We run 300 mm chip lines and need a front opening wafer pod (FOUP): a reusable sealed box that carries wafers between tools.
Hoists, load ports and people all handle it. Positions below are from the wafers' axis, heights from the feet of the port's pins.

1. Volume 20,000 a year. Cost at most US$350 per empty pod, tooling apart.
2. Hold 25 wafers of 300 mm (3.2 kg) at 10 mm pitch, the lowest at 44 ±0.5 mm when full. Leave 250 mm between shelves for the robot. Touch wafers only near the edge; they must not rattle.
3. At most 9 kg full and 470 mm wide.
4. Settle on three round-ended pins, 12 mm across and 13 high: 115 to each side and 80 forward, and 120 behind.
5. Door 365 x 307 mm, centred at 166.5, face 166 forward. The port has 9 mm pins, 11 proud, 70 right/105 up and 70 left/105 down of its centre. Two keys, 129 to each side (stem 5, head 13 x 4), turn 90° clockwise to open with at most 1.7 N m, then pull 25 N each.
6. Hoist flange to SEMI E47.1, 142 mm square, top at 338, bearing 180 N.
7. Gloved hands carry it by both sides; one side alone must bear 90 N.
8. The port hooks it down on the centreline, 12 behind or 112 forward, with 100 N. Conveyor rails are 390 over all.
9. Nitrogen: 5 l/min from 3 kPa nozzles 115 to each side and 97 behind; outlets 75 to each side and 112 forward. Keep the gas after undocking, in any position.
10. Must stand 5 to 70 °C; washed in deionised water, dried at 70 °C. No metal. Static must drain into the pins.
11. People can see whether the door is locked, and can't fit it upside down. Latch parts change with one screwdriver.
12. Carry our glass radio tag, 3.85 x 23 mm, low at the rear.

---

The brief fixes the outside of this pod at its pins, door and flange. What is left to me is how the wafers are held level between them, how the door locks, and where the expensive plastic goes.

I start with loads. A full pod may weigh 9 kg, or 88 N, so 180 N on the flange is twice the weight and 90 N on a handle is the whole pod hanging from one side. Nitrogen loads the door: at half the nozzle pressure, 1.5 kPa, over the 354 x 296 mm inside the seal, it pushes with 157 N.

**Where the wafers get their height**

The shell could carry moulded-in shelves. Then either the wafers rub on polycarbonate, or the whole box is PEEK, which costs many times more. At US$350 I keep PEEK for contact and wear. The shell is conductive polycarbonate, and two conductive PEEK supports with 25 shelves each slide in from the front and snap. Their tips stand 252 mm apart. No screw enters the wafers' room.

The shell's wall is 3.5 mm. At 5 mm, its roughly 0.44 m² of wall would gain 0.8 kg and use up the mass limit. I put stiffness in ribs under the floor instead: three across and two lengthwise, about 13 mm deep at the axis. The long pair runs into the rear wall, because the rear pin bears about 80/200 of the weight, or 35 N, and would otherwise push the thin floor up.

The three coupling grooves could be vees in the bottom plate. Then the plate's fit would shift every wafer sideways, and a worn vee would scrap the plate. I make them separate conductive PEEK pieces, whose 7 mm hollow dowels pass the plate with clearance and locate in the shell. In height they still rest against the plate's 3 mm skin. Charge runs from shelves to shell to plate to grooves to pins.

The robot sets a wafer down on the axis, about 0.5 mm clear of a low stop on each shelf. As the door shuts, a PEEK retainer pushes the wafer back 0.7 mm against the stops. Each finger is 7 mm wide and 1.6 thick, and bends over about 39 mm from the middle of its spine: 3 x 3,700 x 2.4 / 39³ = 0.45 N/mm. Bent 2 mm, a pair gives 1.8 N, more than a wafer's 1.26 N.

**Locking from two keys**

The wafers' front edges reach 16.7 mm behind the door face, while the door's inner face lies at 23 mm. So the middle of the door is a raised panel with a hollow behind it, and the latches go in bays on either side, round the keys.

Each key must drive one latch up and one down. A crank with links is the obvious way. For 9 mm of stroke in 90°, ending on dead centre, its pins sit at 9 mm radius; a 5 mm pin there starts at 6.5 mm, exactly where the key's head ends. It also adds four links. I use a cam disc of 38 mm radius with two curved slots. A pin on each arm rides in a slot, which drives it both ways without a return spring. The first 25° of each slot keeps a constant radius, so a push on a latch tip can't turn the cam. An acetal leaf spring drops into a notch at each end of the turn and is to hold the cam against shaking; its grip after drying at 70 °C is to be tested.

The tips stand at 161 mm when thrown and at about 152 when drawn in, inside the door's 153 mm edge. A ramp on each draws the door onto its gasket. Nitrogen and retainer together load each tip with about (157 + 45)/4 = 51 N. The door's rim backs each arm about 1 mm from the frame's edge, so the arm is loaded in shear: 51/(31 x 3) = 0.5 MPa, low for PEEK even with the gasket's push added.

The cover over the latches is clear polycarbonate, so the cams' position shows. It carries a hole and a slot for the port's pins. Four of its twelve screws sit 50 mm above and below the keys, where the keys pull. A lug on the door meets one in the frame if the door is upside down.

**Things hung on a sealed box**

Screwing flange and handles through the wall would make leaks. Moulding them on would put the undersides of flange and grips into the largest mould, and a broken handle would scrap the shell. I give the shell dovetail rails, open to the rear. Two screws keep the flange from sliding back but don't carry its lift; each handle has a snap tab. The width limit leaves 70 mm beside each wall. A fixed grip, standing 46 mm out, fits there, so I need no folding handle.

Each purge port is a rubber grommet round a polycarbonate seat with a rubber umbrella valve and a filter. A spring and ball would want metal. The umbrella sits above the seat's web in an inlet and below it in an outlet, so one seat serves both.

**Moulding and assembly**

At 20,000 a year every plastic piece that I don't buy is injection moulded. Shell, plate, flange and door have main walls of 3 to 3.5 mm. The shell has a deep core from the front, side slides for rails and ledges, and lifters for two notches; its M4 holes are tapped afterwards. Gasket, grommets and umbrellas are compression moulded in FKM, parted away from their sealing edges. I buy PEEK M4 screws, PTFE filter discs and the tag.

Supports go into the shell first, then filters and valve sets from below. The plate follows with tag and information plugs, then the grooves, and sixteen screws. Flange and handles slide on from the rear. In the door, springs, cams and arms drop into the chassis, the cover is screwed on, and gasket and retainer go on behind. The door enters with its keys turned and is then latched.

**Check against the brief**

1. Cost: US$350 isn't shown. Moulded PEEK only at contact and wear and one valve seat for both flow directions serve it, but the 30 PEEK screws are dear; quotes are needed before release.
2. Wafers: count, pitch, contact near the edge (shelves slope away inward at 1.5°) and the 252 mm gap are met. The lowest is drawn at 44.0 mm; I estimate 0.35 mm of sag when full and 0.45 with the hook pulling. That nearly fills the tolerance, so it is to be tested, and the supports' forks trimmed on first mouldings. Rattle is to be tested.
3. Mass 4.98 + 3.2 = 8.2 kg of 9 and width 424 mm of 470: met.
4. Pins: groove places met; repeatability to be tested. Seating height is open: the grooves' apex is drawn 14.5 mm above the pins' feet, but a hemispherical end would seat it at 7 + 6√2 = 15.5 mm, lifting the wafers out of tolerance. I must ask you for the end's profile and set the apex to it.
5. Door size, face, pin places and the keys' 90° turn: met. Key torque: an assumed 30 N at each of two tips, at the slot's steepest 12.8 mm per radian, is 0.77 of the 1.7 N m before friction and the detent; these are to be worked out and the whole tested, as is the 25 N pull.
6. Flange: 142 mm and 338 mm are met. Its deck sees about 7 MPa at 180 N; the whole joint is to be load tested. The notch places still need checking against the standard's tables before tooling.
7. Handles: about 34 mm of finger room, to be tried with gloves. 90 N gives about 7 MPa in one leg; rails and tab are to be tested.
8. Hook: two screws share 100 N, 50/8.8 = 5.7 MPa each. The floor gives by an estimated 0.7 to 0.9 mm; strength to be tested. Rail width 390 mm: met.
9. Purge: port places met; flow and gas keeping to be tested. The gasket's lip leans outward, so inner pressure tends to lift it. The retainer also bows the door by an estimated 0.3 mm. These are the weak spots of the seal, and stay open: the lip must lean inward, and the bow, with nitrogen's 157 N added, be worked out against the lip's 1.4 mm squeeze.
10. No metal in the structure or fasteners: met. Static: missed on cover, handles, retainer and latches, whose plain PC and PEEK insulate; they need dissipative grades or coatings. Washing, drying, 5 to 70 °C and resistance to earth: to be tested.
11. Clear cover, lug and screwed latch bay: met. The lugs hold an inverted door 3.5 mm proud; the latch ramps catch only 2.1.
12. Tag: met, in a clip under the plate's rear. The port's sensing pads have provisional places, to be agreed with its maker.

design.py (build123d, millimetres) builds the pieces and their assembly, and ends with product, the parts list, where each made piece names the folder of its shop programs. Its other words: bodies: what moves as one, the first standing still; joins: how the copies of a body hold; joints: a tree, each at 0 in the pose drawn; after: joints that move first; holds_by: the pair that keeps a setting, or hand, or load; stops: copies that meet at the end of a range; followers: pushed along until they touch; order: each copy with the way it comes from, and how far; show: about six seconds of the product at work; comes_out: pulls right out; prop: only held or worked on; pushed: stays until it is moved on; limbs: a latch, tab or flap that bends as part of its piece; carries: the load of its use; yearly: how many are made in a year; spec: the ratings, loads, sizes and flows of such a product. Part 1 of 2:

FILE: design.py
"""Front opening unified pod (FOUP) for 25 wafers of 300 mm, shut and latched."""
from functools import cache
from math import atan2, cos, degrees, hypot, radians, sin, sqrt, tan

from build123d import *


# Heights. The load port's datum, at the feet of its pins, lies 1 under the pod.
DATUM = -1
MID = DATUM + 166.5  # middle of the door; shell, supports and flange have their origin here
WAFER_1 = DATUM + 44 - MID  # SEMI E1.9: underside of the lowest wafer
WAFER_D, WAFER_T, PITCH, SLOTS = 300, 0.775, 10, 25
WAFER_Y = 0.7  # the robot sets the wafers down on the axis, and the door pushes them so far back, against the stops
STACK = WAFER_1 + WAFER_T / 2 + PITCH * (SLOTS - 1) / 2  # middle of the wafers

# Door, to SEMI E62. Its pieces have z out of its face; names in _AT are depths behind that face.
FACE, DOOR_W, DOOR_H, DOOR_R, DOOR_DRAFT = 166, 365, 307, 19, 3
KEY_X, KEY_SLOT, KEY_TURN = 129, (5.3, 14), 90
REGISTER, REGISTER_D, REGISTER_AT = (70, 105), 9.4, 12  # for the port's pins of 9
SHEET, RIM, PLAY, GATE = 3, 3.5, 0.3, (11, 2.3)
ARM_AT, DISC_AT, FLOOR_AT, RIB_AT, SHOULDER_AT = 6.5, 9.8, 20, 26, 27.5
INNER_AT = FLOOR_AT + SHEET
PANEL, PANEL_DRAFT, LABEL, LABEL_Y, DIMPLE_PITCH = (124, 276), 15, (54, 23), 109, 50
PANEL_RIB_H, PANEL_RIB_PITCH = 6, 20  # behind the panel, under the retainer's spine
WAY_LUG, WAY_LUG_H = (168.5, -60), 4  # meets its twin on the frame's shoulder if the door is upside down
GROOVE_IN, GROOVE_W, FIN_AT = 5.3, 3.6, INNER_AT + 1.5  # gasket groove, in from the door's edge
SQUEEZE = 1.4  # the gasket's lip is drawn so far into the frame's shoulder
CAM_R, HUB_R = 38, 10
POST_R, RING_R, STOP_W, STOP_H = 12.5, 17.5, 3, 2.4  # the cam's bearing and stops
THROW_R, STROKE, DWELL, FOLLOWER_D = 32, 9, 25, 5
ARM_W, ARM_HEEL, BAR_Y, ARM_TIP = 31, 26, 143.5, 161  # along the arm, from the cam's axis
GUIDES, GUIDE_D = (50, 102), 8
TIP_PLAY = 0.05  # of a thrown latch tip, which the gasket's push takes up
TIP_RAMP = (4.5, 2.1)  # long and deep: it catches a door that stands proud on gasket and retainer
LEAF, LEAF_OFF, LEAF_WAY, LEAF_T = 50, 21, 225, 2.8  # cam spring: length, offset from the cam's axis, direction
NOSE_R, DETENT, PRELOAD = 0.8, 2.2, 1  # its rounded nose is drawn into the cam's notch by the preload
LEAF_AT, LEAF_H, LEAF_ROOT, LEAF_POSTS = 13.3, 6.3, 14, ((0, 4), (-13, 3.6))  # posts: place and diameter
SCREW_X, SCREW_Y, HEAD_AT, BOSS_AT = 33, 131, 3.5, 6  # a screw on each side of each latch tip
TIP_SCREWS = [(key + x, y) for key in (-KEY_X, KEY_X) for x in (-SCREW_X, SCREW_X) for y in (-SCREW_Y, SCREW_Y)]
COVER_SCREWS = TIP_SCREWS + [(key, side * GUIDES[0]) for key in (-KEY_X, KEY_X) for side in (-1, 1)]  # those in the guide pins take the keys' pull
STRIP_AT, FINGER_T, HOOK_X, HOOK_Y = 26.4, 1.6, 72, 75  # retainer and its hooks

# Shell
WALL, DRAFT, FINE_DRAFT, EDGE_R = 3.5, 1, 0.6, 18
BODY_W, BODY_H = 164.5, 141.5  # half sizes at the wafers' axis
BEND_Y, REAR_Y, REAR_W = 32, 167, 136
FRAME_W, FRAME_H, FRAME_R, FRAME_AT, DOOR_GAP = 390, 331, 30, 9, 0.8
FRAME_BACK = SHOULDER_AT + RIM - FACE
FRAME_RIB_PITCH, PAD_PITCH = 46, (160, 220)
ROOF_RIBS, ROOF_RAIL_X, ROOF_RAIL_L, ROOF_BAR, ROOF_BLOCK = (0, 42), 100, 96, 86, (68, -56)
LEDGE_Z, LEDGE_OUT, GUSSETS = -97, 16, (-85, -37, 11)
BEVEL, RAIL_H, RAIL_T, SEAT_PLAY = 35, 7, 4.4, 0.15  # dovetail seats of flange and handles
HANDLE_SEAT = dict(front=-109, rear=23, half=42.5, splay=6, corner=7)
FLANGE_SEAT = dict(front=-57, rear=57, half=54, splay=3, corner=12)
TAB_L, TAB_WINDOW, TAB_CATCH, CATCH_H = 25, (6, 10), 19, 1.6  # a handle's snap tab, from the foot's front edge
TAB_CRANK, TAB_LIP = 20.5, 2.6  # where its end rises off the wall, and how far, for a fingernail
HANDLE_Z, GRIP_OUT, GRIP_H, GRIP_RIBS = 6, 46, 36, 5
FLANGE_W, FLANGE_TOP, FLANGE_RIM, DECK, NECK_T = 142, DATUM + 338 - MID, 3, 3.5, 3  # SEMI E47.1
HOLE_R, CONE_R, HOLE_DEEP = 17.5, 25, 12  # for the hoist's centring pin
LOCK_Y, LOCK_L, LOCK_W = 47, 15, 9  # two bosses in the flange's neck: rear face, length, width
LOCKS = [(x, BODY_H + 4) for x in (-22, 22)]  # and the screws that hold the neck's rear wall to them

# Wafer supports
SLOT_X, SUPPORT_T, SUPPORT_FRONT, SUPPORT_H = 151.5, 2.5, -75, 127.5
BACKSTOP, SHELF_TIP, SHELF_T, SHELF_SLOPE = 47, 126, 2.1, 1.5
STOP_WAY, STOP_FACE, STOP_TOP = 45, 1.3, 3  # the stop on each shelf: direction, height of its upright face and of its lead-in
BACKSTOP_X = SLOT_X * cos(radians(BACKSTOP))
CRADLE_Y, TONGUE_END, CRADLE_PITCH, TONGUE_PLAY = 120, 130, 85, 0.1  # three ribs in each rear corner, notched for the support's end
CRADLE_GUSSET = 40  # down the rear wall, under the middle rib, on which the support's end hangs
GUIDE_FRONT, GUIDE_T, GUIDE_DRAFT = -111, 1.6, 0.55  # the rib along each side wall
FORK_Y, FORK_GAP, BARB_Y, BARB_X = -54, 2.8, -104, SLOT_X + SUPPORT_T + 3.4  # the fork that rides on it, and the barb in its notch

PLATE_TOP, PLATE_SKIN = 9.5, 6.5
PINS = [(115, -80), (-115, -80), (0, 120)]  # SEMI E57 coupling pins
APEX, VEE_HALF, VEE_IN, VEE_EAR, SEAT_Z = DATUM + 14.5, 24, 13, 22, 3.5
DOWEL_D, DOWEL_H = 7, 2  # hollow dowels that set each groove in two of the shell's bosses
DOWEL_TOP = PLATE_TOP + DOWEL_H - 0.3
INLETS, OUTLETS = [(115, 97), (-115, 97)], [(75, -112), (-75, -112)]
FILTER_D, FILTER_T, PORT_D, PORT_TOP = 25, 0.3, 26, 20
SPRUE_POST = (0, -10)
INFO_PADS = [(x, 132) for x in (-72, -45, 45, 72)]
INFO_DOWN = INFO_PADS[::2]  # to the buyer's order; never both lock-out pads
PLUG_R, PLUG_Z, PRONG, PRONG_W, BARB_Z = 8, 3, 4.7, 8.6, PLATE_TOP + 0.1
SENSOR_PADS = [(0, 50)] + [(side * x, y) for side in (1, -1) for x, y in ((68, -35), (60, 92), (24, -80))]
HOLD_DOWNS, HOLD_DOWN, HOLD_X = (12, -112), (36, 18), 26  # windows for the port's hooks, and a screw on each side of them
RIBS_X, RIBS_Y, WING_RIBS = (-159, -45, 45, 159), (SPRUE_POST[1], 65), (-108, -44, 24)
FLOOR_RIBS = [(-88, 188), (-10, 288), (34, 288)]  # across the shell's floor: place and length
LONG_RIB_END = 158  # two ribs along the floor take the rear pin's load into the rear wall
RAIL_SCREWS = [(side * x, y) for side in (1, -1) for x, y in ((130, 74), (138, -24), (138, -122))]  # carry the rails and the inlets
SKIN_SCREWS = RAIL_SCREWS + [(x, y) for x in (-HOLD_X, HOLD_X) for y in HOLD_DOWNS]
WASH_X, WASH_PITCH, WASH_HOLES = 170, 34, [(x, y) for x in (-150, 150) for y in (-68, 13, 50)]
TAG_Y, TAG_D, TAG_L, CLIP_Z = 144.9, 3.85, 23, 3  # the tag lies under the skin, along the rear rim; crest of its clip

# M4 holes: as tapped, as drilled, as cored and for clearance
THREAD_D, TAP_DRILL, CORED_D, CLEAR_D, TAP_DEEP, DRILL_DEEP = 4, 3.3, 2.8, 4.5, 11, 12.5

# Planes and places
S, C = sin(radians(DRAFT)), cos(radians(DRAFT))
ROOF = Plane((0, 0, BODY_H), x_dir=(0, C, -S), z_dir=(0, S, C))  # x runs to the rear on all but the left seat, where it runs to the front
SIDE = Plane((BODY_W, 0, 0), x_dir=(-S, C, 0), z_dir=(C, S, 0))
RIGHT_SEAT = SIDE.shift_origin(SIDE.origin + (0, 0, HANDLE_Z))
LEFT_SEAT = Plane((-BODY_W, 0, HANDLE_Z), x_dir=(-S, -C, 0), z_dir=(-C, S, 0))
POD = Pos(0, 0, MID)
DOOR = POD * Plane.XZ.offset(FACE).location
CAMS = [Pos(-KEY_X, 0), Pos(KEY_X, 0) * Rot(0, 0, 180)]
ARMS = [cam * Rot(0, 0, turn) for cam in CAMS for turn in (0, 180)]
LEAVES = [cam * Rot(0, 0, LEAF_WAY) * Pos(-LEAF, LEAF_OFF) for cam in CAMS]
VEES = [Rot(0, 0, degrees(atan2(y, x))) * Pos(hypot(x, y) - VEE_IN, 0) for x, y in PINS]
VEE_SCREWS = [tuple((vee * Pos(0, y)).position)[:2] for vee in VEES for y in (-VEE_EAR, VEE_EAR)]
PLATE_SCREWS = VEE_SCREWS + SKIN_SCREWS


def slope(angle):
    return tan(radians(angle))


def deep(depth):
    """A plane behind the door's face, for the door's pieces."""
    return Plane.XY.offset(-depth)


def across(y):
    """A plane across the shell, facing the door."""
    return Plane.XZ.offset(-y)


def door_outline(inset):
    RectangleRounded(DOOR_W - 2 * inset, DOOR_H - 2 * inset, DOOR_R - inset)


def screw_hole(cored, tapped):
    """A blind hole down from the origin, cored as deep as its boss is high, and then drilled and tapped M4."""
    with BuildPart() as hole:
        with BuildSketch():
            Circle(CORED_D / 2)
        extrude(amount=-cored, taper=FINE_DRAFT)
        if tapped:
            point = DRILL_DEEP + TAP_DRILL / 2 / slope(59)
            with BuildSketch(Plane.XZ):
                Polygon((0, 0), (0, -point), (TAP_DRILL / 2, -DRILL_DEEP), (TAP_DRILL / 2, -TAP_DEEP),
                        (THREAD_D / 2, -TAP_DEEP), (THREAD_D / 2, 0), align=None)
            revolve()
    return hole.part


# ---------------------------------------------------------------- shell

@cache
def hull(inset):
    """The body's outer form, or what lies so far inside it."""
    front = FRAME_BACK - 10
    half = [(BODY_W - front * slope(DRAFT), front), (BODY_W - BEND_Y * slope(DRAFT), BEND_Y), (REAR_W, REAR_Y)]
    with BuildPart() as body:
        with BuildSketch() as plan:
            Polygon(*half, *[(-x, y) for x, y in reversed(half)], align=None)
            fillet(plan.vertices().group_by(Axis.Y)[1], 60)
            fillet(plan.vertices().group_by(Axis.Y)[-1], 22)
            offset(amount=-inset)
        extrude(amount=FRAME_H / 2)
        split(bisect_by=ROOF.offset(-inset), keep=Keep.BOTTOM)
        fillet(body.faces().sort_by(Axis.Z)[-1].edges().sort_by(Axis.Y)[1:], EDGE_R - inset)
        mirror(about=Plane.XY)
    return body.part


@cache
def doorway():
    """The room that the door takes in the frame, less eight pads that centre it and the lug that bars it upside down."""
    with BuildPart() as room:
        with BuildSketch(across(-FACE)):
            door_outline(-DOOR_GAP)
            with GridLocations(PAD_PITCH[0], DOOR_H + 2 * PLAY + 10, 2, 2):
                Rectangle(8, 10, mode=Mode.SUBTRACT)
            with GridLocations(DOOR_W + 2 * PLAY + 10, PAD_PITCH[1], 2, 2):
                Rectangle(10, 8, mode=Mode.SUBTRACT)
        extrude(amount=-SHOULDER_AT, taper=DOOR_DRAFT)
        with BuildSketch(across(SHOULDER_AT - FACE)), Locations(-Vector(WAY_LUG)):
            Rectangle(3, 12)
        extrude(amount=WAY_LUG_H, taper=2, mode=Mode.SUBTRACT)
    return room.part


def latch_window(x, side):
    """The slot through the frame for one latch tip, in front of the gasket."""
    mouth = FRAME_H / 2 + 5
    front = ARM_AT - TIP_PLAY - (mouth - DOOR_H / 2 - DOOR_GAP) * slope(DRAFT)
    with BuildPart() as window:
        with BuildSketch(Plane.XY.offset(side * mouth)), Locations((x, front - FACE)):
            Rectangle(ARM_W + 4, 5.2, align=(Align.CENTER, Align.MIN))
        extrude(amount=-side * 20, taper=DRAFT)
    return window.part


LATCH_WINDOWS = [(x, side) for side in (1, -1) for x in (-KEY_X, KEY_X)]


def dovetail(plane, height, grow, front, rear, half, splay, corner):
    """A bevelled foot on a plane, which widens to the rear, so that it slides in from there."""
    wide = half + (rear - front) * slope(splay)
    with BuildPart() as foot:
        with BuildSketch(plane) as outline:
            Polygon((front, -half), (rear, -wide), (rear, wide), (front, half), align=None)
            fillet(outline.vertices(), corner)
            offset(amount=grow)
        extrude(amount=height, taper=BEVEL)
    return foot.part


def seat_room(plane, seat):
    """The way of a foot between its rails."""
    return dovetail(plane, RAIL_H + 0.5, SEAT_PLAY, **{**seat, "rear": REAR_Y + 20})


def gusset(plane, x, y, run, height):
    """A three-cornered rib on a plane: tallest at y, running out at y + run."""
    with BuildPart() as rib:
        for level, length, thick in ((0, run, 3), (height, run / 12, 2.2)):
            with BuildSketch(plane.offset(level)), Locations((x, y + run / 20 * level / height + length / 2)):
                Rectangle(thick, abs(length))
        loft()
    return rib.part


def seat_rails(plane, seat, ribs):
    """Three leaning rails with their ribs."""
    return dovetail(plane, RAIL_H, RAIL_T, **seat) + ribs - seat_room(plane, seat)


def roof_well():
    """The middle of the flange's seat, which is open from above."""
    with BuildPart() as well:
        with BuildSketch(ROOF), Locations((FLANGE_SEAT["front"] - SEAT_PLAY, 0)):
            Rectangle(30, ROOF_BAR - 6, align=(Align.MIN, Align.CENTER))
        extrude(amount=RAIL_H + 3, taper=-3)
    return well.part


def roof_fittings():
    """The flange's seat: rails with their ribs, an upright bar before it, and the bosses of its two screws."""
    with BuildPart() as ribs:
        with BuildSketch(ROOF), Locations([(y, 0) for y in ROOF_RIBS]):
            Rectangle(2.6, 2 * ROOF_RAIL_X)
        extrude(amount=5, taper=3)
        with BuildSketch(ROOF), GridLocations(0, 2 * ROOF_RAIL_X, 1, 2):
            Rectangle(ROOF_RAIL_L, 3)
        extrude(amount=5, taper=3)
        with BuildSketch(ROOF), Locations((ROOF_BLOCK[1], 0)), GridLocations(0, 2 * ROOF_BLOCK[0], 1, 2):
            Rectangle(3, 22)
        extrude(amount=RAIL_H, taper=3)
        with BuildSketch(ROOF), Locations((FLANGE_SEAT["front"] - RAIL_T - 0.2, 0)):
            Rectangle(RAIL_T + 0.4, ROOF_BAR, align=(Align.MIN, Align.CENTER))
        extrude(amount=RAIL_H + 1, taper=3)
    with BuildPart() as roof:
        add(seat_rails(ROOF, FLANGE_SEAT, ribs.part))
        add(roof_well(), mode=Mode.SUBTRACT)
        with BuildSketch(across(LOCK_Y)), Locations(LOCKS):
            Circle(LOCK_W / 2)
            Polygon((-LOCK_W / 2, 0), (-LOCK_W / 2 - 0.2, -6), (LOCK_W / 2 + 0.2, -6), (LOCK_W / 2, 0), align=None)
        extrude(amount=LOCK_L)
    return roof.part


def snap_tab():
    """The springy tab in front of a handle's foot: its window drops over a ramp, and its raised end lifts it off."""
    with BuildPart() as tab:
        with BuildSketch(Plane.XZ), Locations((HANDLE_SEAT["front"], 0)):
            Polygon((3.5, 0), (3.5, 2.4), (-TAB_CATCH, 1.9), (-TAB_CRANK, TAB_LIP + 1.8), (-TAB_L, TAB_LIP + 1.8), (-TAB_L, TAB_LIP),
                    (-TAB_CRANK - 1.3, TAB_LIP), (-TAB_CRANK, 0), align=None)
        extrude(amount=9, both=True)
        with BuildSketch(), Locations((HANDLE_SEAT["front"] - TAB_CATCH, 0)):
            Rectangle(*TAB_WINDOW, align=(Align.MIN, Align.CENTER))
        extrude(amount=3, mode=Mode.SUBTRACT)
    return tab.part


def side_fittings():
    """What stands on the right wall: flutes, an upright rib, the handle's rails and the fork-lift ledge."""
    front, rear = FRAME_BACK - 1, HANDLE_SEAT["rear"]
    with BuildPart() as ribs:
        with BuildSketch(SIDE), Locations([(front, WAFER_1 + PITCH * k) for k in range(4, SLOTS)]):
            Rectangle(rear - front, PITCH / 2, align=(Align.MIN, Align.CENTER))
        extrude(amount=0.6, taper=30)
        with BuildSketch(SIDE), Locations((rear, LEDGE_Z)):
            Rectangle(3, BODY_H - EDGE_R - 1 - LEDGE_Z, align=(Align.CENTER, Align.MIN))
        extrude(amount=2.5, taper=5)
        for x in GUSSETS:
            rail = HANDLE_SEAT["half"] + (x - HANDLE_SEAT["front"]) * slope(HANDLE_SEAT["splay"]) - 3
            add([gusset(RIGHT_SEAT, x, side * rail, side * 17, RAIL_H - 0.5) for side in (1, -1)])
        with BuildSketch(SIDE), Locations((front, LEDGE_Z)):
            Rectangle(rear + 2 - front, 3.8, align=(Align.MIN, Align.CENTER))
        extrude(amount=LEDGE_OUT, taper=2)
        add([gusset(SIDE, x, LEDGE_Z, 22, LEDGE_OUT - 1) for x in (*GUSSETS, rear - 0.5)])
    with BuildPart() as side:
        add(seat_rails(RIGHT_SEAT, HANDLE_SEAT, ribs.part))
        with BuildSketch(RIGHT_SEAT.offset(RAIL_H)), Locations((HANDLE_SEAT["front"] - 8, 0)):  # gap for the snap tab
            Rectangle(36, 21)
        extrude(amount=-RAIL_H, taper=3, mode=Mode.SUBTRACT)
        with BuildSketch(RIGHT_SEAT * Plane.XZ.location), Locations((HANDLE_SEAT["front"] - TAB_CATCH + 0.1, 0)):  # its ramp
            Polygon((0, 0), (5.4, 0), (1.6, CATCH_H), (0.05, CATCH_H), align=None)
        extrude(amount=4.5, both=True)
    return side.part


def support_ribs():
    """What holds the right support: a notched guide along the wall, ribs inside its front tabs, and the cradle of its rear end."""
    end, tab_front, grows = 105, SUPPORT_FRONT + 5, 2 * slope(GUIDE_DRAFT)
    with BuildPart() as ribs:
        with BuildSketch(across(end)), Locations((SLOT_X + SUPPORT_T + 0.1 - end * grows / 2, 0)):
            Rectangle(15, GUIDE_T + (end - GUIDE_FRONT) * grows, align=(Align.MIN, Align.CENTER))
        extrude(amount=end - GUIDE_FRONT, taper=GUIDE_DRAFT)
        with BuildSketch(), Locations((BARB_X + 0.5, BARB_Y - 0.2)):
            Polygon((0, 0), (0, 6), (-5, 12), (-5, -0.2), align=None)
        extrude(amount=GUIDE_T * 2, both=True, mode=Mode.SUBTRACT)
        with BuildSketch(across(end)), GridLocations(0, 2 * (SUPPORT_H + 10), 1, 2), Locations((SLOT_X - 1.05, 0)):
            Rectangle(1.3 + (end - tab_front) * grows, 13 + (end - tab_front) * grows)
        extrude(amount=end - tab_front, taper=GUIDE_DRAFT)
        with BuildSketch(across(REAR_Y)), Locations((BACKSTOP_X - 6, 0)), GridLocations(0, CRADLE_PITCH, 1, 3):
            Rectangle(50, FORK_GAP - 0.05 + (REAR_Y - TONGUE_END) * grows, align=(Align.MIN, Align.CENTER))
        extrude(amount=REAR_Y - CRADLE_Y, taper=GUIDE_DRAFT)
        add(gusset(across(REAR_Y), BACKSTOP_X + 4, 1, -CRADLE_GUSSET, REAR_Y - TONGUE_END - 1))
        half = SUPPORT_T / 2 + TONGUE_PLAY
        notch = [(half, TONGUE_END), (half + 0.07, CRADLE_Y + 3), (half + 2, CRADLE_Y)]
        with BuildSketch(), Locations((BACKSTOP_X + SUPPORT_T / 2, 0)):
            Polygon(*notch, *[(-x, y) for x, y in reversed(notch)], align=None)
        extrude(amount=SUPPORT_H, both=True, mode=Mode.SUBTRACT)
    return ribs.part


def floor_fittings():
    """Screw bosses, purge sockets, and the ribs that take the hold-downs' pull to the walls."""
    inside = Plane.XY.offset(10 - BODY_H)
    down = PLATE_TOP - MID - inside.origin.Z
    with BuildPart() as floor:
        with BuildSketch(inside):
            for places, radius in ((SKIN_SCREWS, 4.5), (VEE_SCREWS, DOWEL_D / 2 + 2), (INLETS + OUTLETS, PORT_D / 2 + 2.5)):
                with Locations(places):
                    Circle(radius)
        extrude(amount=down, taper=DRAFT)
        with BuildSketch(inside), Locations((0, FRAME_BACK - 2)), GridLocations(2 * HOLD_X, 0, 2, 1):
            Rectangle(3, LONG_RIB_END - FRAME_BACK + 2, align=(Align.CENTER, Align.MIN))
        extrude(amount=down + 1, taper=DRAFT)
        for y, length in FLOOR_RIBS:
            with BuildSketch(inside), Locations((0, y)):
                Rectangle(length, 3)
            extrude(amount=down + 1, taper=DRAFT)
    return floor.part


def make_shell(tapped=True):
    foot = Plane.XY.offset(PLATE_TOP - MID)
    with BuildPart() as shell:
        # Door frame: a rim, cored from behind, round a wall that follows the door
        with BuildSketch(across(-FACE)):
            RectangleRounded(FRAME_W, FRAME_H, FRAME_R)
        extrude(amount=-FRAME_AT, taper=2)
        fillet(shell.faces().sort_by(Axis.Y)[0].edges(), 1.5)
        with BuildSketch(across(FRAME_AT - FACE)):
            RectangleRounded(FRAME_W - 6, FRAME_H - 6, FRAME_R - 3)
        extrude(amount=FRAME_AT - WALL, taper=2, mode=Mode.SUBTRACT)
        with BuildSketch(across(-FACE)):
            door_outline(-DOOR_GAP - RIM)
        extrude(amount=-FACE - FRAME_BACK, taper=DOOR_DRAFT)
        back = (FACE + FRAME_BACK) * slope(DOOR_DRAFT) - DOOR_GAP - RIM
        for y, inset in ((FRAME_BACK, back), (FRAME_BACK + 1, DOOR_R - 1)):
            with BuildSketch(across(y)):
                door_outline(inset)
        loft()
        with BuildSketch(across(WALL - FACE)), GridLocations(FRAME_W - 16, FRAME_RIB_PITCH, 2, 6):
            Rectangle(12, 2.6)
        extrude(amount=WALL + 2 - FACE - FRAME_BACK, taper=DRAFT)
        # Body
        add([hull(0), floor_fittings(), roof_fittings()])
        side, ribs = side_fittings(), support_ribs()
        add([side, side.mirror(Plane.YZ)])
        add([doorway(), hull(WALL) - [ribs, ribs.mirror(Plane.YZ)]], mode=Mode.SUBTRACT)
        add([latch_window(*at) for at in LATCH_WINDOWS], mode=Mode.SUBTRACT)
        with BuildSketch(foot), Locations(INLETS + OUTLETS):
            Circle(PORT_D / 2)
        extrude(amount=PORT_TOP - PLATE_TOP, taper=DRAFT, mode=Mode.SUBTRACT)
        with BuildSketch(foot.offset(PORT_TOP - PLATE_TOP)), Locations(INLETS + OUTLETS):  # gas ways, with a bar that backs the filter
            Circle(PORT_D / 2 - 2.2)
            Rectangle(2, PORT_D, mode=Mode.SUBTRACT)
        extrude(amount=12, taper=DRAFT, mode=Mode.SUBTRACT)
        add([foot * Pos(x, y) * Rot(180, 0, 0) * screw_hole(MID - BODY_H + y * slope(DRAFT) + 1 - PLATE_TOP, tapped)
             for x, y in PLATE_SCREWS], mode=Mode.SUBTRACT)
        with BuildSketch(foot), Locations(VEES):  # a hole and a slot for each groove's dowels
            with Locations((0, -VEE_EAR)):
                Circle(DOWEL_D / 2 + 0.05)
            with Locations((0, VEE_EAR)):
                SlotCenterToCenter(0.6, DOWEL_D + 0.1, rotation=90)
        extrude(amount=DOWEL_H, mode=Mode.SUBTRACT)
        add([across(LOCK_Y) * Pos(x, z) * Rot(180, 0, 0) * screw_hole(LOCK_L - 2, tapped) for x, z in LOCKS], mode=Mode.SUBTRACT)
    return shell.part


def support_plan(back):
    """All that lies on the wafers' side of a line so far behind the right support's inner face."""
    with BuildSketch() as plan:
        with Locations((0, WAFER_Y)):
            Circle(SLOT_X + back)
            Rectangle(SLOT_X + back, 200, align=(Align.MIN, Align.MAX))
        Rectangle(BACKSTOP_X + back, 2 * REAR_Y, align=(Align.MIN, Align.CENTER))
    return plan.sketch


def make_support_right():
    """25 coned shelves that touch only the wafer's edge, each with a low upright stop. It slides into the shell and snaps."""
    back, edge, tip, root = SLOT_X + SUPPORT_T, WAFER_D / 2, 138, 175
    rise = [(r, (r - edge) * slope(SHELF_SLOPE)) for r in (tip, root)]
    run = back - BACKSTOP_X - SUPPORT_T  # from the wall's back to the tongue's
    with BuildPart() as shelf:
        with BuildSketch(Plane.XZ.rotated((0, 0, -45))):
            Polygon(*[(r, -SHELF_T - z) for r, z in rise], *reversed(rise), align=None)
        revolve(revolution_arc=100)
        with BuildSketch(Plane.XZ.rotated((0, 0, STOP_WAY))):
            Polygon((edge, -1), (back, -1), (back, STOP_TOP), (SLOT_X + 0.1, STOP_TOP), (edge, STOP_FACE), align=None)
        extrude(amount=25, both=True)
        with BuildSketch(Plane(origin=(0, -WAFER_Y, 0))):
            Polygon((back, SUPPORT_FRONT + 1), (back, 113), (BACKSTOP_X, 113), (BACKSTOP_X, 106), (SHELF_TIP, 76),
                    (SHELF_TIP, SUPPORT_FRONT + 14), align=None)
            add(support_plan(SUPPORT_T / 2), mode=Mode.INTERSECT)
        extrude(amount=PITCH, both=True, mode=Mode.INTERSECT)
    with BuildPart() as support:
        with BuildSketch():
            add(support_plan(SUPPORT_T))
            add(support_plan(0), mode=Mode.SUBTRACT)
        extrude(amount=BODY_H, both=True)
        with BuildSketch(Plane.YZ.offset(back)), Locations((SUPPORT_FRONT, 0)):  # wall and front tabs
            Rectangle(TONGUE_END + run * slope(DRAFT) - SUPPORT_FRONT, 2 * SUPPORT_H, align=(Align.MIN, Align.CENTER))
            Rectangle(40, 2 * SUPPORT_H + 14, align=(Align.MIN, Align.CENTER))
        extrude(amount=-run - 2 * SUPPORT_T, taper=DRAFT, mode=Mode.INTERSECT)
        with BuildSketch(Plane.XY.offset(SUPPORT_H)), Locations((SLOT_X, SUPPORT_FRONT + 40)):  # the tabs' lead-in
            Polygon((0, -6), (1.5, 0), (0, 0), align=None)
        lead = extrude(amount=PITCH, mode=Mode.SUBTRACT)
        mirror(lead, about=Plane.XY, mode=Mode.SUBTRACT)
        for x, y in ((back, FORK_Y), (back - run, TONGUE_END - 4)):  # forks for the guide and the middle cradle
            with BuildSketch(Plane.YZ.offset(x)), Locations((y, FORK_GAP / 2)):
                Polygon((-10, 0), (0, 0), (4, 1.5), (4, 2.4), (-10, 2.4), align=None)
                mirror(about=Plane.XZ)
            extrude(amount=5.5, taper=DRAFT)
        with BuildSketch(), Locations((back, BARB_Y)):  # spring arm, whose end a finger pulls inward to free the barb
            barb, root_y = BARB_X - back, SUPPORT_FRONT - BARB_Y + 1
            Polygon((0, root_y), (-SUPPORT_T, root_y), (-1.8, -13), (0, -13), (0, -0.1), (barb, 0), (barb, 1.2), (0, 10), align=None)
        extrude(amount=7, both=True)
        with Locations([(0, WAFER_Y, WAFER_1 + PITCH * k) for k in range(SLOTS)]):
            add(shelf.part)
    return support.part


def make_support_left():
    return make_support_right().mirror(Plane.YZ)


def flange_neck(inset, top):
    """The flange's neck with its dovetail foot and upright rear wall, or the room in it."""
    with BuildPart() as neck:
        add(dovetail(ROOF, RAIL_H + 1, -inset, **FLANGE_SEAT))
        extrude(neck.faces().sort_by(Axis.Z)[-1], amount=22, taper=2)
        split(bisect_by=Plane.XY.offset(top), keep=Keep.BOTTOM)
        split(bisect_by=Plane(Pos(0, LOCK_Y + NECK_T + 0.05 - inset, LOCKS[0][1]) * Rot(90 + FINE_DRAFT, 0, 0)))
    return neck.part


DECK_Z = FLANGE_TOP - FLANGE_RIM - DECK
SOFFITS = [Plane(Rot(0, 0, turn) * Pos(FLANGE_W / 2, 0, DECK_Z) * Rot(0, -1.5, 0)) for turn in (0, 90, 180, 270)]


def flange_outline(inset):
    """SEMI E47.1: 142 square, with notches that differ by side. Their places are not from its tables."""
    half = FLANGE_W / 2
    with BuildSketch() as outline:
        Rectangle(FLANGE_W - 2 * inset, FLANGE_W - 2 * inset)
        chamfer(outline.vertices(), 13 - inset / 2)
        with Locations((0, -half), (-30, -half), (30, -half), (half, 0), (half, -30), (0, half), (-half, 0), (-half, 45)):
            RegularPolygon(5 + inset * sqrt(2), 4, mode=Mode.SUBTRACT)
    return outline.sketch


def make_flange():
    """The hoist's grip, with a coned hole for its centring pin."""
    with BuildPart() as flange:
        with BuildSketch(Plane.XY.offset(DECK_Z - 1)):
            add(flange_outline(0))
        extrude(amount=FLANGE_TOP - DECK_Z + 1, taper=DRAFT)
        for soffit in SOFFITS:
            split(bisect_by=soffit)
        with BuildSketch(Plane.XY.offset(FLANGE_TOP)):
            add(flange_outline(RIM))
        extrude(amount=-FLANGE_RIM, mode=Mode.SUBTRACT)
        add(flange_neck(0, DECK_Z + 1))
        with BuildSketch(across(-LOCK_Y)), Locations((0, DECK_Z + 1)), GridLocations(ROOF_BAR, 0, 2, 1):  # two uprights in front
            Rectangle(SHEET, 14, align=(Align.CENTER, Align.MAX))
        extrude(amount=11, taper=DRAFT)
        add(flange_neck(NECK_T, DECK_Z), mode=Mode.SUBTRACT)
        with BuildSketch(across(10 - LOCK_Y)), Locations([(x, z - 2) for x, z in LOCKS]):  # gaps that pass the roof's bosses
            RectangleRounded(LOCK_W + 1.5, 18, 2)
        extrude(amount=25, taper=-DRAFT, mode=Mode.SUBTRACT)
        with BuildSketch(across(LOCK_Y - 2)):  # screw holes, and drains for a pod that is upright or upside down
            with Locations(LOCKS):
                Circle(CLEAR_D / 2 + 0.1)
            with Locations((0, BODY_H), (-36, DECK_Z - 3.5), (36, DECK_Z - 3.5)):
                RectangleRounded(12, 5, 1.5)
        extrude(amount=-10, taper=-DRAFT, mode=Mode.SUBTRACT)
        with BuildSketch(Plane.XY.offset(DECK_Z)):  # ribs under the deck, which stop short of the rear wall for water
            with Locations((0, -50)):
                Rectangle(2.4, 70, align=(Align.CENTER, Align.MIN))
            Rectangle(100, 2.4)
        extrude(amount=-7, taper=DRAFT)
        with BuildSketch(Plane.XZ), Locations((0, DECK_Z + DECK)):
            Polygon((0, -HOLE_DEEP), (HOLE_R + 2.5, -HOLE_DEEP), (HOLE_R + 2.8, -9), (CONE_R + 1, -DECK), (0, -DECK), align=None)
        revolve()
        with BuildSketch(Plane.XZ), Locations((0, DECK_Z + DECK)):
            Polygon((0, -HOLE_DEEP), (HOLE_R, -HOLE_DEEP), (HOLE_R + 0.1, HOLE_R - CONE_R), (CONE_R, 0), (0, 0), align=None)
        revolve(mode=Mode.SUBTRACT)
    return flange.part


GRIP_PATH = [(-112, 18), (-66, 18), (-16, -26), (34, -26)]  # middle of the grip, seen from the side
GRIP_FRONT, GRIP_REAR, GRIP_T, GRIP_WEB, RIBS_END = -97, 19, 8, 3.4, -32
DRAINS, HANDLE_END = [(-82, -24), (-82, -33)], HANDLE_SEAT["rear"] - 3


def grip_band(low, high):
    """A strip of the grip between two heights over its middle, seen from the side."""
    with BuildSketch() as band:
        Polygon(*[(x, y + low) for x, y in GRIP_PATH], *[(x, y + high) for x, y in reversed(GRIP_PATH)], align=None)
        fillet(band.vertices().filter_by_position(Axis.X, -100, 0), 40)
    return band.sketch


def grip_bow(inset, taper=0):
    """The grip's bow seen from above, or what lies so far inside it."""
    with BuildPart() as bow:
        with BuildSketch(Plane.XZ.offset(-45)) as plan:
            Polygon((GRIP_FRONT - 2, -20), (GRIP_REAR + 1, -20), (GRIP_REAR - 2, GRIP_OUT), (GRIP_FRONT + 6, GRIP_OUT), align=None)
            fillet(plan.vertices().group_by(Axis.Y)[-1], 18)
            offset(amount=-inset)
        extrude(amount=100, taper=taper)
    return bow.part


def finger_room():
    return grip_bow(GRIP_T - 1.2, DRAFT)


HANDLE_FACE = Plane(Pos(0, 0, 3.95) * Rot(-FINE_DRAFT, 0, 0))  # leans for the slide that forms the finger room


def make_handle_right():
    step = (GRIP_H - 3) / (GRIP_RIBS - 1)
    with BuildPart() as flutes:
        with BuildSketch(Plane.XY.offset(GRIP_OUT)):
            add([grip_band(3 + step * k - GRIP_H / 2 - 0.5, step * (k + 1) - GRIP_H / 2 + 0.5) for k in range(GRIP_RIBS - 1)])
            with Locations((RIBS_END, 0)):  # the inner ribs stop short of the rear bend
                rear = Rectangle(GRIP_H * 2, BODY_H, align=(Align.MIN, Align.CENTER), mode=Mode.PRIVATE)
            add(grip_band(2.5 - GRIP_H / 2, GRIP_H / 2 - 2.5) & rear)
        extrude(amount=-GRIP_OUT, taper=FINE_DRAFT)
        add(grip_bow(GRIP_T - GRIP_WEB), mode=Mode.SUBTRACT)
    with BuildPart() as grip:
        with BuildSketch():
            add(grip_band(-GRIP_H / 2, GRIP_H / 2))
        extrude(amount=GRIP_OUT + 1, taper=FINE_DRAFT)
        add(grip_bow(0), mode=Mode.INTERSECT)
        add([finger_room(), flutes.part], mode=Mode.SUBTRACT)
    with BuildPart() as handle:
        add(dovetail(Plane.XY, 6, 0, **HANDLE_SEAT))
        split(bisect_by=HANDLE_FACE, keep=Keep.BOTTOM)
        split(bisect_by=Plane.YZ.offset(HANDLE_END).rotated((0, -DRAFT, 0)), keep=Keep.BOTTOM)
        with BuildSketch(Plane.XY.offset(5)), Locations(DRAINS):
            RectangleRounded(5, 7, 1.5)
        extrude(amount=-5, taper=3, mode=Mode.SUBTRACT)
        add([grip.part, snap_tab()])
    return handle.part


def make_handle_left():
    return make_handle_right().mirror(Plane.YZ)


# ---------------------------------------------------------------- underside

RAIL_X = FRAME_W / 2 - 13  # the conveyor rails run outside this


def plate_outline(inset):
    edge, front = FRAME_W / 2, FRAME_AT + 0.5 - FACE
    half = [(RAIL_X - 3, FRAME_BACK + 2), (RAIL_X - 3, front), (edge, front), (edge, 94), (150, 108), (132, 108), (108, 150)]
    with BuildSketch() as outline:
        Polygon(*half, *[(-x, y) for x, y in reversed(half)], align=None)
        fillet(outline.vertices().filter_by_position(Axis.Y, 0, REAR_Y), 10)
        fillet(outline.vertices().filter_by_position(Axis.Y, -FACE, 0), 4)
        offset(amount=-inset)
    return outline.sketch


def tag_window():
    """Frees the tag's clip from the skin."""
    with BuildPart() as window:
        with BuildSketch(Plane.XY.offset(CLIP_Z)), Locations((TAG_L / 2 + 0.3, TAG_Y - 0.2)):
            Rectangle(21, 5, align=Align.MAX)
        extrude(amount=PLATE_TOP - CLIP_Z, taper=-3)
    return window.part


def make_bottom_plate():
    skin, top = Plane.XY.offset(PLATE_SKIN), Plane.XY.offset(PLATE_TOP)
    with BuildPart() as plate:
        add(plate_outline(0))
        extrude(amount=PLATE_TOP, taper=2)
        with BuildSketch():  # cells between the ribs
            add(plate_outline(SHEET))
            with Locations((0, FRAME_BACK + 2 + SHEET)):
                Rectangle(2 * (RAIL_X - SHEET), FRAME_H, align=(Align.CENTER, Align.MIN), mode=Mode.INTERSECT)
            with Locations([(0, y) for y in RIBS_Y]):
                Rectangle(FRAME_W, 2, mode=Mode.SUBTRACT)
            with Locations([(x, RIBS_Y[1]) for x in RIBS_X]):
                Rectangle(2, FRAME_H, align=(Align.CENTER, Align.MAX), mode=Mode.SUBTRACT)
            with Locations([(x, y) for x in (RIBS_X[0], RIBS_X[-1]) for y in WING_RIBS]):
                Rectangle(44, 2, mode=Mode.SUBTRACT)
            with Locations([(0, y) for y in HOLD_DOWNS]):  # collars of the hold-downs
                RectangleRounded(HOLD_DOWN[0] + 4.4, HOLD_DOWN[1] + 4.4, 5, mode=Mode.SUBTRACT)
        extrude(amount=PLATE_SKIN, taper=2, mode=Mode.SUBTRACT)
        with BuildSketch(top) as troughs:  # over the conveyor rails
            Polygon((RAIL_X, -153), (RAIL_X + 10, -153), (RAIL_X + 10, 91), (RAIL_X, 95), align=None)
            fillet(troughs.vertices(), 1.5)
            mirror(about=Plane.YZ)
        extrude(amount=SHEET - PLATE_TOP, taper=2, mode=Mode.SUBTRACT)
        # Bosses under the skin: screw seats, plug collars, sensing pads and sprue
        bosses = ((SKIN_SCREWS, 5.5, SEAT_Z), (INFO_PADS, 9, PLUG_Z), (SENSOR_PADS, 8, 0), ([SPRUE_POST], 2.8, 0))
        for places, radius, level in bosses:
            with BuildSketch(skin), Locations(places):
                Circle(radius)
            extrude(amount=level - PLATE_SKIN, taper=2)
        with BuildSketch(skin), Locations((0, TAG_Y - 1)), GridLocations(TAG_L + 2.6, 0, 2, 1):  # the tag's end stops
            Rectangle(2, 7)
        extrude(amount=1.2 - PLATE_SKIN, taper=DRAFT)
        add(tag_window(), mode=Mode.SUBTRACT)
        with BuildSketch(Plane.YZ.offset(-8)), Locations((TAG_Y - 2.3, CLIP_Z)):  # its clip, whose lip presses it up and back
            Polygon((-1.6, -1.8), (0, -1.8), (0, 2.8), (-1.6, 2.8), align=None)
        extrude(amount=TAG_L / 2 + 9)
        with BuildSketch(Plane.YZ.offset(-8)), Locations((TAG_Y - 2.3, CLIP_Z)):
            Polygon((0, -1.8), (1.35, 0), (0, 1.35), align=None)
        extrude(amount=5)
        with BuildSketch(top), Locations([(0, y) for y in HOLD_DOWNS]):  # ramps for the port's hooks
            RectangleRounded(HOLD_DOWN[0] + 3, HOLD_DOWN[1] + 3, 4.5)
        extrude(amount=-1.5, taper=50, mode=Mode.SUBTRACT)
        with BuildSketch(top), Locations(SENSOR_PADS):
            Circle(5.5)
        extrude(amount=SHEET - PLATE_TOP, taper=2, mode=Mode.SUBTRACT)
        with BuildSketch(top):
            with Locations((0, RIBS_Y[0])), GridLocations(2 * WASH_X, WASH_PITCH, 2, 4):  # wash openings
                SlotOverall(24, 14, rotation=90)
            with Locations(WASH_HOLES):
                Circle(4.5)
            with Locations([(0, y) for y in HOLD_DOWNS]):
                RectangleRounded(*HOLD_DOWN, 3)
            with Locations(VEES):
                Rectangle(2 * (VEE_HALF + SHEET) + 1, 23.6)
            with Locations(INLETS + OUTLETS):
                Circle(9.5)
            with Locations([(x, y + 3) for x, y in SENSOR_PADS]):  # drains of the pads and troughs
                Circle(1.5)
            with Locations((0, -30)), GridLocations(2 * RAIL_X + 8, 116, 2, 3):
                Circle(2)
            with Locations(SKIN_SCREWS):
                Circle(CLEAR_D / 2 + 0.25)
            with Locations(VEE_SCREWS):
                Circle(DOWEL_D / 2 + 0.5)
            with Locations(INFO_PADS):
                Rectangle(10.2, 10.2)
        extrude(amount=-PLATE_TOP, taper=DRAFT, mode=Mode.SUBTRACT)
    return plate.part


def vee(apex, half):
    """A right-angled ridge along x, with drafted ends."""
    with BuildPart() as ridge:
        with BuildSketch(Plane.YZ):
            Polygon((SEAT_Z - apex, SEAT_Z), (apex - SEAT_Z, SEAT_Z), (0, apex), align=None)
        extrude(amount=half, both=True)
        with BuildSketch(Plane.XY.offset(SEAT_Z)):
            Rectangle(2 * half, 40)
        extrude(amount=apex, taper=2, mode=Mode.INTERSECT)
    return ridge.part


def make_coupling_groove():
    """A 90 degree groove for a SEMI E57 pin of 12."""
    with BuildPart() as groove:
        with BuildSketch(Plane.XY.offset(SEAT_Z)):
            RectangleRounded(2 * (VEE_HALF + SHEET), 33, 2)
            SlotCenterToCenter(2 * VEE_EAR, 12, rotation=90)
        extrude(amount=PLATE_SKIN - SEAT_Z)
        with BuildSketch(Plane.XY.offset(PLATE_SKIN)), GridLocations(0, 2 * VEE_EAR, 1, 2):
            Circle(DOWEL_D / 2)
        extrude(amount=DOWEL_TOP - PLATE_SKIN)
        chamfer(groove.edges().group_by(Axis.Z)[-1], 0.4)
        with BuildSketch(Plane.XY.offset(SEAT_Z)), GridLocations(0, 2 * VEE_EAR, 1, 2):
            Circle(CLEAR_D / 2)
        extrude(amount=PLATE_TOP, taper=FINE_DRAFT, mode=Mode.SUBTRACT)
        add(vee(APEX + 4, VEE_HALF + SHEET))
        add(vee(APEX, VEE_HALF), mode=Mode.SUBTRACT)
    return groove.part


def prong_draft():
    with BuildPart() as wedge:
        with BuildSketch(Plane.XY.offset(PLUG_Z)):
            Rectangle(2 * PLUG_R, PRONG_W)
        extrude(amount=12, taper=3.5)
    return wedge.part


def make_info_plug():
    """An information pad set down: a head on two barbed prongs."""
    with BuildPart() as plug:
        with BuildSketch(Plane.XZ):
            Polygon((3.1, PLUG_Z), (PRONG, PLUG_Z), (PRONG + 0.1, BARB_Z), (PRONG + 1.1, BARB_Z), (PRONG + 1.05, BARB_Z + 1.2),
                    (PRONG - 0.1, BARB_Z + 3.5), (3.4, BARB_Z + 3.5), align=None)
            mirror(about=Plane.YZ)
        extrude(amount=PLUG_R, both=True)
        add(prong_draft(), mode=Mode.INTERSECT)
        with BuildSketch(Plane.XY.offset(PLUG_Z - 2)):
            Circle(PLUG_R)
            with GridLocations(2 * PRONG + 5, 0, 2, 1):  # let the mould's steel up to the barbs
                Rectangle(5, PRONG_W, mode=Mode.SUBTRACT)
        extrude(amount=2)
    return plug.part


CUP_R, CUP_BORE, CUP_H, WEB_T, STEM_R = 10.5, 9.2, 8, 1.6, 1.5  # valve seat: a ring with a web at half its height
CUP_TOP = PORT_TOP - FILTER_T
WEB_Z = CUP_TOP - CUP_H / 2
SKIRT_R, SKIRT_Z, SKIRT_T, SKIRT_PRESS = 7.5, 0.5, 0.8, 0.25  # the umbrella's rim is drawn into the web by SKIRT_PRESS
BAND_Z, BORE_R = 13, 3
VALVE_PLACES = [Pos(x, y, WEB_Z) * Rot(flip, 0, 0) * Pos(0, 0, WEB_T / 2) for ports, flip in ((INLETS, 0), (OUTLETS, 180)) for x, y in ports]


def make_grommet():
    """Takes the port's purge nozzle, grips the valve seat, and seals in the socket by its band and on the filter by its bead."""
    band, tip, grip, floor = PORT_D / 2 + 0.5, CUP_TOP + 0.6, CUP_R - 0.2, CUP_TOP - CUP_H
    with BuildPart() as grommet:
        with BuildSketch(Plane.XZ):
            Polygon((4.5, 1), (8.8, 1), (9, PLATE_TOP), (band, PLATE_TOP), (band - 0.1, BAND_Z), (12.2, BAND_Z + 2), (12, tip), (11.1, tip),
                    (CUP_R + 0.3, CUP_TOP - 1.5), (grip, CUP_TOP - 2.5), (grip, floor), (CUP_BORE, floor), (BORE_R, floor - 2), (BORE_R, 3),
                    align=None)
        revolve()
    return grommet.part


def make_valve_seat():
    """Its rim carries the filter. The umbrella lies on its web in an inlet, and under it in an outlet."""
    with BuildPart() as seat:
        with BuildSketch(Plane.XZ):
            cup = [(CUP_BORE + 0.1, CUP_H / 2), (CUP_BORE, WEB_T / 2), (STEM_R, WEB_T / 2)]
            Polygon((CUP_R - 0.4, -CUP_H / 2), (CUP_R - 0.1, 0.6 - CUP_H / 2), (CUP_R, CUP_H / 2), *cup, *[(r, -z) for r, z in reversed(cup)], align=None)
        revolve()
        with PolarLocations(4.3, 6):
            Hole(1.5)
    return seat.part


def make_umbrella():
    """Check valve: its skirt lifts at about 5 mbar and springs shut. Its barbed stem is pulled through the seat."""
    under, stem = SKIRT_Z, STEM_R + 0.05
    with BuildPart() as umbrella:
        with BuildSketch(Plane.XZ):
            Polygon((0, -WEB_T - 1.5), (1, -WEB_T - 1.5), (2.1, -WEB_T), (stem, -WEB_T), (stem, 0), (2, 0), (2, under), (SKIRT_R - 1, under),
                    (SKIRT_R - 0.6, -SKIRT_PRESS), (SKIRT_R - 0.2, -SKIRT_PRESS), (SKIRT_R, under), (SKIRT_R, under + SKIRT_T),
                    (0, under + SKIRT_T), align=None)
        revolve()
    return umbrella.part


def make_filter():
    with BuildPart() as disc:
        with BuildSketch():
            Circle(FILTER_D / 2)
        extrude(amount=FILTER_T)
    return disc.part


def make_tag():
    with BuildPart() as tag:
        with BuildSketch():
            Circle(TAG_D / 2)
        extrude(amount=TAG_L)
        fillet(tag.edges().filter_by(GeomType.CIRCLE), 1.5)
    return tag.part


# ---------------------------------------------------------------- door

HOOKS = [Pos(0, STACK + y) * Rot(0, 0, turn) for y in (-HOOK_Y, HOOK_Y) for turn in (0, 180)]
CATCH_AT = STRIP_AT + FINGER_T + 0.1


def panel_recess():
    """The hollow behind the door's middle panel."""
    with BuildPart() as recess:
        with BuildSketch(deep(INNER_AT)):
            RectangleRounded(PANEL[0] - 4.6, PANEL[1] - 4.6, 9.7)
        extrude(amount=FLOOR_AT - SHEET - PLAY, taper=PANEL_DRAFT)
    return recess.part


def make_chassis(tapped=True):
    floor, inner = deep(FLOOR_AT), deep(INNER_AT)
    with BuildPart() as chassis:
        with BuildSketch():
            door_outline(0)
        extrude(amount=-RIB_AT, taper=DOOR_DRAFT)
        with BuildSketch():
            door_outline(RIM)
        extrude(amount=-FLOOR_AT, taper=DOOR_DRAFT, mode=Mode.SUBTRACT)
        with BuildSketch(), Locations((0, DOOR_H / 2)):  # land for the gate
            Rectangle(GATE[0] + 4, 2, align=(Align.CENTER, Align.MAX))
        extrude(amount=-GATE[1] - 0.5, taper=FINE_DRAFT)
        # Inner face and gasket groove
        with BuildSketch(deep(RIB_AT)):
            door_outline(GROOVE_IN - GROOVE_W / 2)
        extrude(amount=RIB_AT - INNER_AT, mode=Mode.SUBTRACT)
        with BuildSketch(deep(RIB_AT)) as rib:
            door_outline(GROOVE_IN + GROOVE_W / 2)
            add(offset(rib.sketch, amount=-2, mode=Mode.PRIVATE), mode=Mode.SUBTRACT)
        extrude(amount=RIB_AT - INNER_AT)
        # The middle panel rises to the cover, which makes room for the wafers' front edges
        with BuildSketch(floor):
            RectangleRounded(*PANEL, 12)
        extrude(amount=FLOOR_AT - SHEET - PLAY, taper=PANEL_DRAFT)
        add(panel_recess(), mode=Mode.SUBTRACT)
        with BuildSketch(deep(2 * SHEET + PLAY)), Locations((0, STACK)), GridLocations(0, PANEL_RIB_PITCH, 1, 13):
            Rectangle(PANEL[0] - 10, 1.8)
        extrude(amount=-PANEL_RIB_H, taper=DRAFT)
        with BuildSketch(inner), Locations(WAY_LUG):
            Rectangle(2.4, 12)
        extrude(amount=-WAY_LUG_H, taper=2)
        with BuildSketch(deep(SHEET + PLAY)):
            with GridLocations(0, 2 * LABEL_Y, 1, 2):  # frames of the two labels
                Rectangle(*LABEL)
                Rectangle(LABEL[0] - 4, LABEL[1] - 4, mode=Mode.SUBTRACT)
            with GridLocations(DIMPLE_PITCH, 2 * DIMPLE_PITCH, 3, 2):
                Circle(4.5)
        extrude(amount=-0.8, mode=Mode.SUBTRACT)
        # Latch bays: screw bosses, cam posts, guide pins, slide rails and spring posts
        with BuildSketch(floor):
            with Locations(TIP_SCREWS):
                Circle(4.7)
            with Locations(ARMS), Locations((0, GUIDES[0])):
                Circle(GUIDE_D / 2 + 0.2)
        extrude(amount=FLOOR_AT - BOSS_AT, taper=DRAFT)
        with BuildSketch(floor), Locations(CAMS):
            Circle(POST_R)
            Circle(POST_R - 2.2, mode=Mode.SUBTRACT)
        extrude(amount=FLOOR_AT - DISC_AT - SHEET - 0.5, taper=FINE_DRAFT)
        with BuildSketch(floor), Locations(CAMS), PolarLocations(POST_R + 1.5, 2):  # stops at both ends of the turn
            Rectangle(5, STOP_W - 0.06)
        extrude(amount=STOP_H)
        with BuildSketch(floor), Locations(ARMS), Locations((0, GUIDES[1])):
            Circle(GUIDE_D / 2 + 0.1)
            Circle(1.6, mode=Mode.SUBTRACT)
        extrude(amount=FLOOR_AT - SHEET - PLAY, taper=FINE_DRAFT)
        with BuildSketch(floor), Locations(ARMS), Locations((-10, CAM_R + 4), (10, CAM_R + 4)):
            Rectangle(2, DOOR_H / 2 - CAM_R - 6, align=(Align.CENTER, Align.MIN))
        extrude(amount=FLOOR_AT - ARM_AT - SHEET - 0.2, taper=DRAFT)
        with BuildSketch(floor), Locations(LEAVES), Locations([(x, 0) for x, _ in LEAF_POSTS]):
            Rectangle(1.6, 9)
        extrude(amount=FLOOR_AT - LEAF_AT - LEAF_H)
        with BuildSketch(floor), Locations(LEAVES):
            for x, diameter in LEAF_POSTS:
                with Locations((x, 0)):
                    Circle(diameter / 2)
            with Locations((LEAF_ROOT, LEAF_T / 2 + 1.55)):  # backs the leaf's root, so that the posts' play doesn't slacken it
                Circle(1.5)
        extrude(amount=FLOOR_AT - LEAF_AT, taper=FINE_DRAFT)
        with BuildSketch(), Locations(ARMS), Locations((0, DOOR_H / 2 - 2)):  # notches for the tips
            Rectangle(ARM_W + 1.2, 8)
        extrude(amount=-ARM_AT - SHEET - TIP_PLAY, taper=DRAFT, mode=Mode.SUBTRACT)
        with Locations([(x, y, -BOSS_AT) for x, y in COVER_SCREWS]):
            add(screw_hole(FLOOR_AT + 0.5 - BOSS_AT, tapped), mode=Mode.SUBTRACT)
        # Pins and hooks for the retainer
        with BuildSketch(inner), Locations((0, STACK)), GridLocations(2 * HOOK_X, 0, 2, 1):
            Circle(2)
        extrude(amount=INNER_AT - CATCH_AT - 1, taper=DRAFT)
        for hook in HOOKS:
            with BuildSketch(hook * Plane.XZ.location), Locations((HOOK_X, 0)):
                Polygon((-1.6, -INNER_AT), (-1.4, -CATCH_AT - 2.6), (-0.4, -CATCH_AT - 2.6), (0.7, -CATCH_AT - 0.4), (0.7, -CATCH_AT),
                        (0, -CATCH_AT), (0, -STRIP_AT), (1.4, -STRIP_AT), (1.5, -INNER_AT), align=None)
            extrude(amount=5, both=True)
    return chassis.part

def make_cover():
    back, skirt = deep(SHEET), ARM_AT - 0.2
    x, y = REGISTER
    along = degrees(atan2(y, x))
    with BuildPart() as cover:
        with BuildSketch():
            door_outline(RIM + PLAY)
        extrude(amount=-skirt, taper=DOOR_DRAFT)
        with BuildSketch(deep(skirt)):
            door_outline(RIM + PLAY + 2.2)
        extrude(amount=skirt - SHEET, taper=2, mode=Mode.SUBTRACT)
        with BuildSketch(), Locations(ARMS), Locations((0, DOOR_H / 2 - 2.7)):  # tabs that shut the notches
            Rectangle(ARM_W + 0.4, 5)
        extrude(amount=-SHEET, taper=DOOR_DRAFT)
        with BuildSketch(back), Locations(COVER_SCREWS):
            Circle(6.6)
        extrude(amount=SHEET - BOSS_AT, taper=2)
        with BuildSketch(back):  # hold the arms down; their slots point at the middle, and centre the cover on the guide pins
            for pin in [(arm * Pos(0, GUIDES[1])).position for arm in ARMS]:
                with Locations(pin):
                    Circle(GUIDE_D / 2 + 2.4)
                    SlotCenterToCenter(1, GUIDE_D, rotation=degrees(atan2(pin.Y, pin.X)), mode=Mode.SUBTRACT)
        extrude(amount=SHEET - skirt, taper=2)
        with BuildSketch(back), Locations(ARMS), Locations((0, GUIDES[0] + 2)), GridLocations(ARM_W + 3.4, 0, 2, 1):
            RectangleRounded(2.4, 14, 1)  # side guides
        extrude(amount=-ARM_AT, taper=2)
        with BuildSketch(back), Locations(LEAVES):  # keep the springs on their posts
            Circle(4.4)
            Circle(2.6, mode=Mode.SUBTRACT)
        extrude(amount=SHEET + PLAY - LEAF_AT, taper=DRAFT)
        with BuildSketch(back):
            with GridLocations(2 * x, 2 * y, 2, 2):  # stiffen the pads for the port's pins and suction cups
                Rectangle(18, 2)
                Rectangle(2, 22)
            with GridLocations(38, PANEL[1] - 2, 3, 2):  # pips round the chassis's panel
                Circle(1.3)
            with GridLocations(PANEL[0] - 2, 0, 2, 1):
                Circle(1.3)
        extrude(amount=-2.5, taper=2)
        with BuildSketch():  # ring round the gate
            Circle(5)
            Circle(4, mode=Mode.SUBTRACT)
        extrude(amount=-0.4, mode=Mode.SUBTRACT)
        # SEMI E62: a blind hole and a blind slot for the registration pins, and two key slots, all with a lead-in
        for plane, grow, depth, taper, mode in ((back, 4.6, REGISTER_AT + 2.5 - SHEET, FINE_DRAFT, Mode.ADD),
                                                (Plane.XY, 0, REGISTER_AT, FINE_DRAFT, Mode.SUBTRACT), (Plane.XY, 1.4, 1.5, 30, Mode.SUBTRACT)):
            with BuildSketch(plane):
                with Locations((x, y)):
                    Circle((REGISTER_D + grow) / 2)
                with Locations((-x, -y)):
                    SlotCenterToCenter(3, REGISTER_D + grow, rotation=along)
            extrude(amount=-depth, taper=taper, mode=mode)
        for grow, depth, taper in ((0, SHEET, 0), (1.2, 1.2, 30)):
            with BuildSketch(), Locations(CAMS):
                Rectangle(KEY_SLOT[0] + grow, KEY_SLOT[1] + grow)
            extrude(amount=-depth, taper=taper, mode=Mode.SUBTRACT)
        for diameter, depth in ((9.6, HEAD_AT), (5.5, BOSS_AT)):
            with BuildSketch(), Locations(COVER_SCREWS):
                Circle(diameter / 2)
            extrude(amount=-depth, taper=DRAFT, mode=Mode.SUBTRACT)
    return cover.part
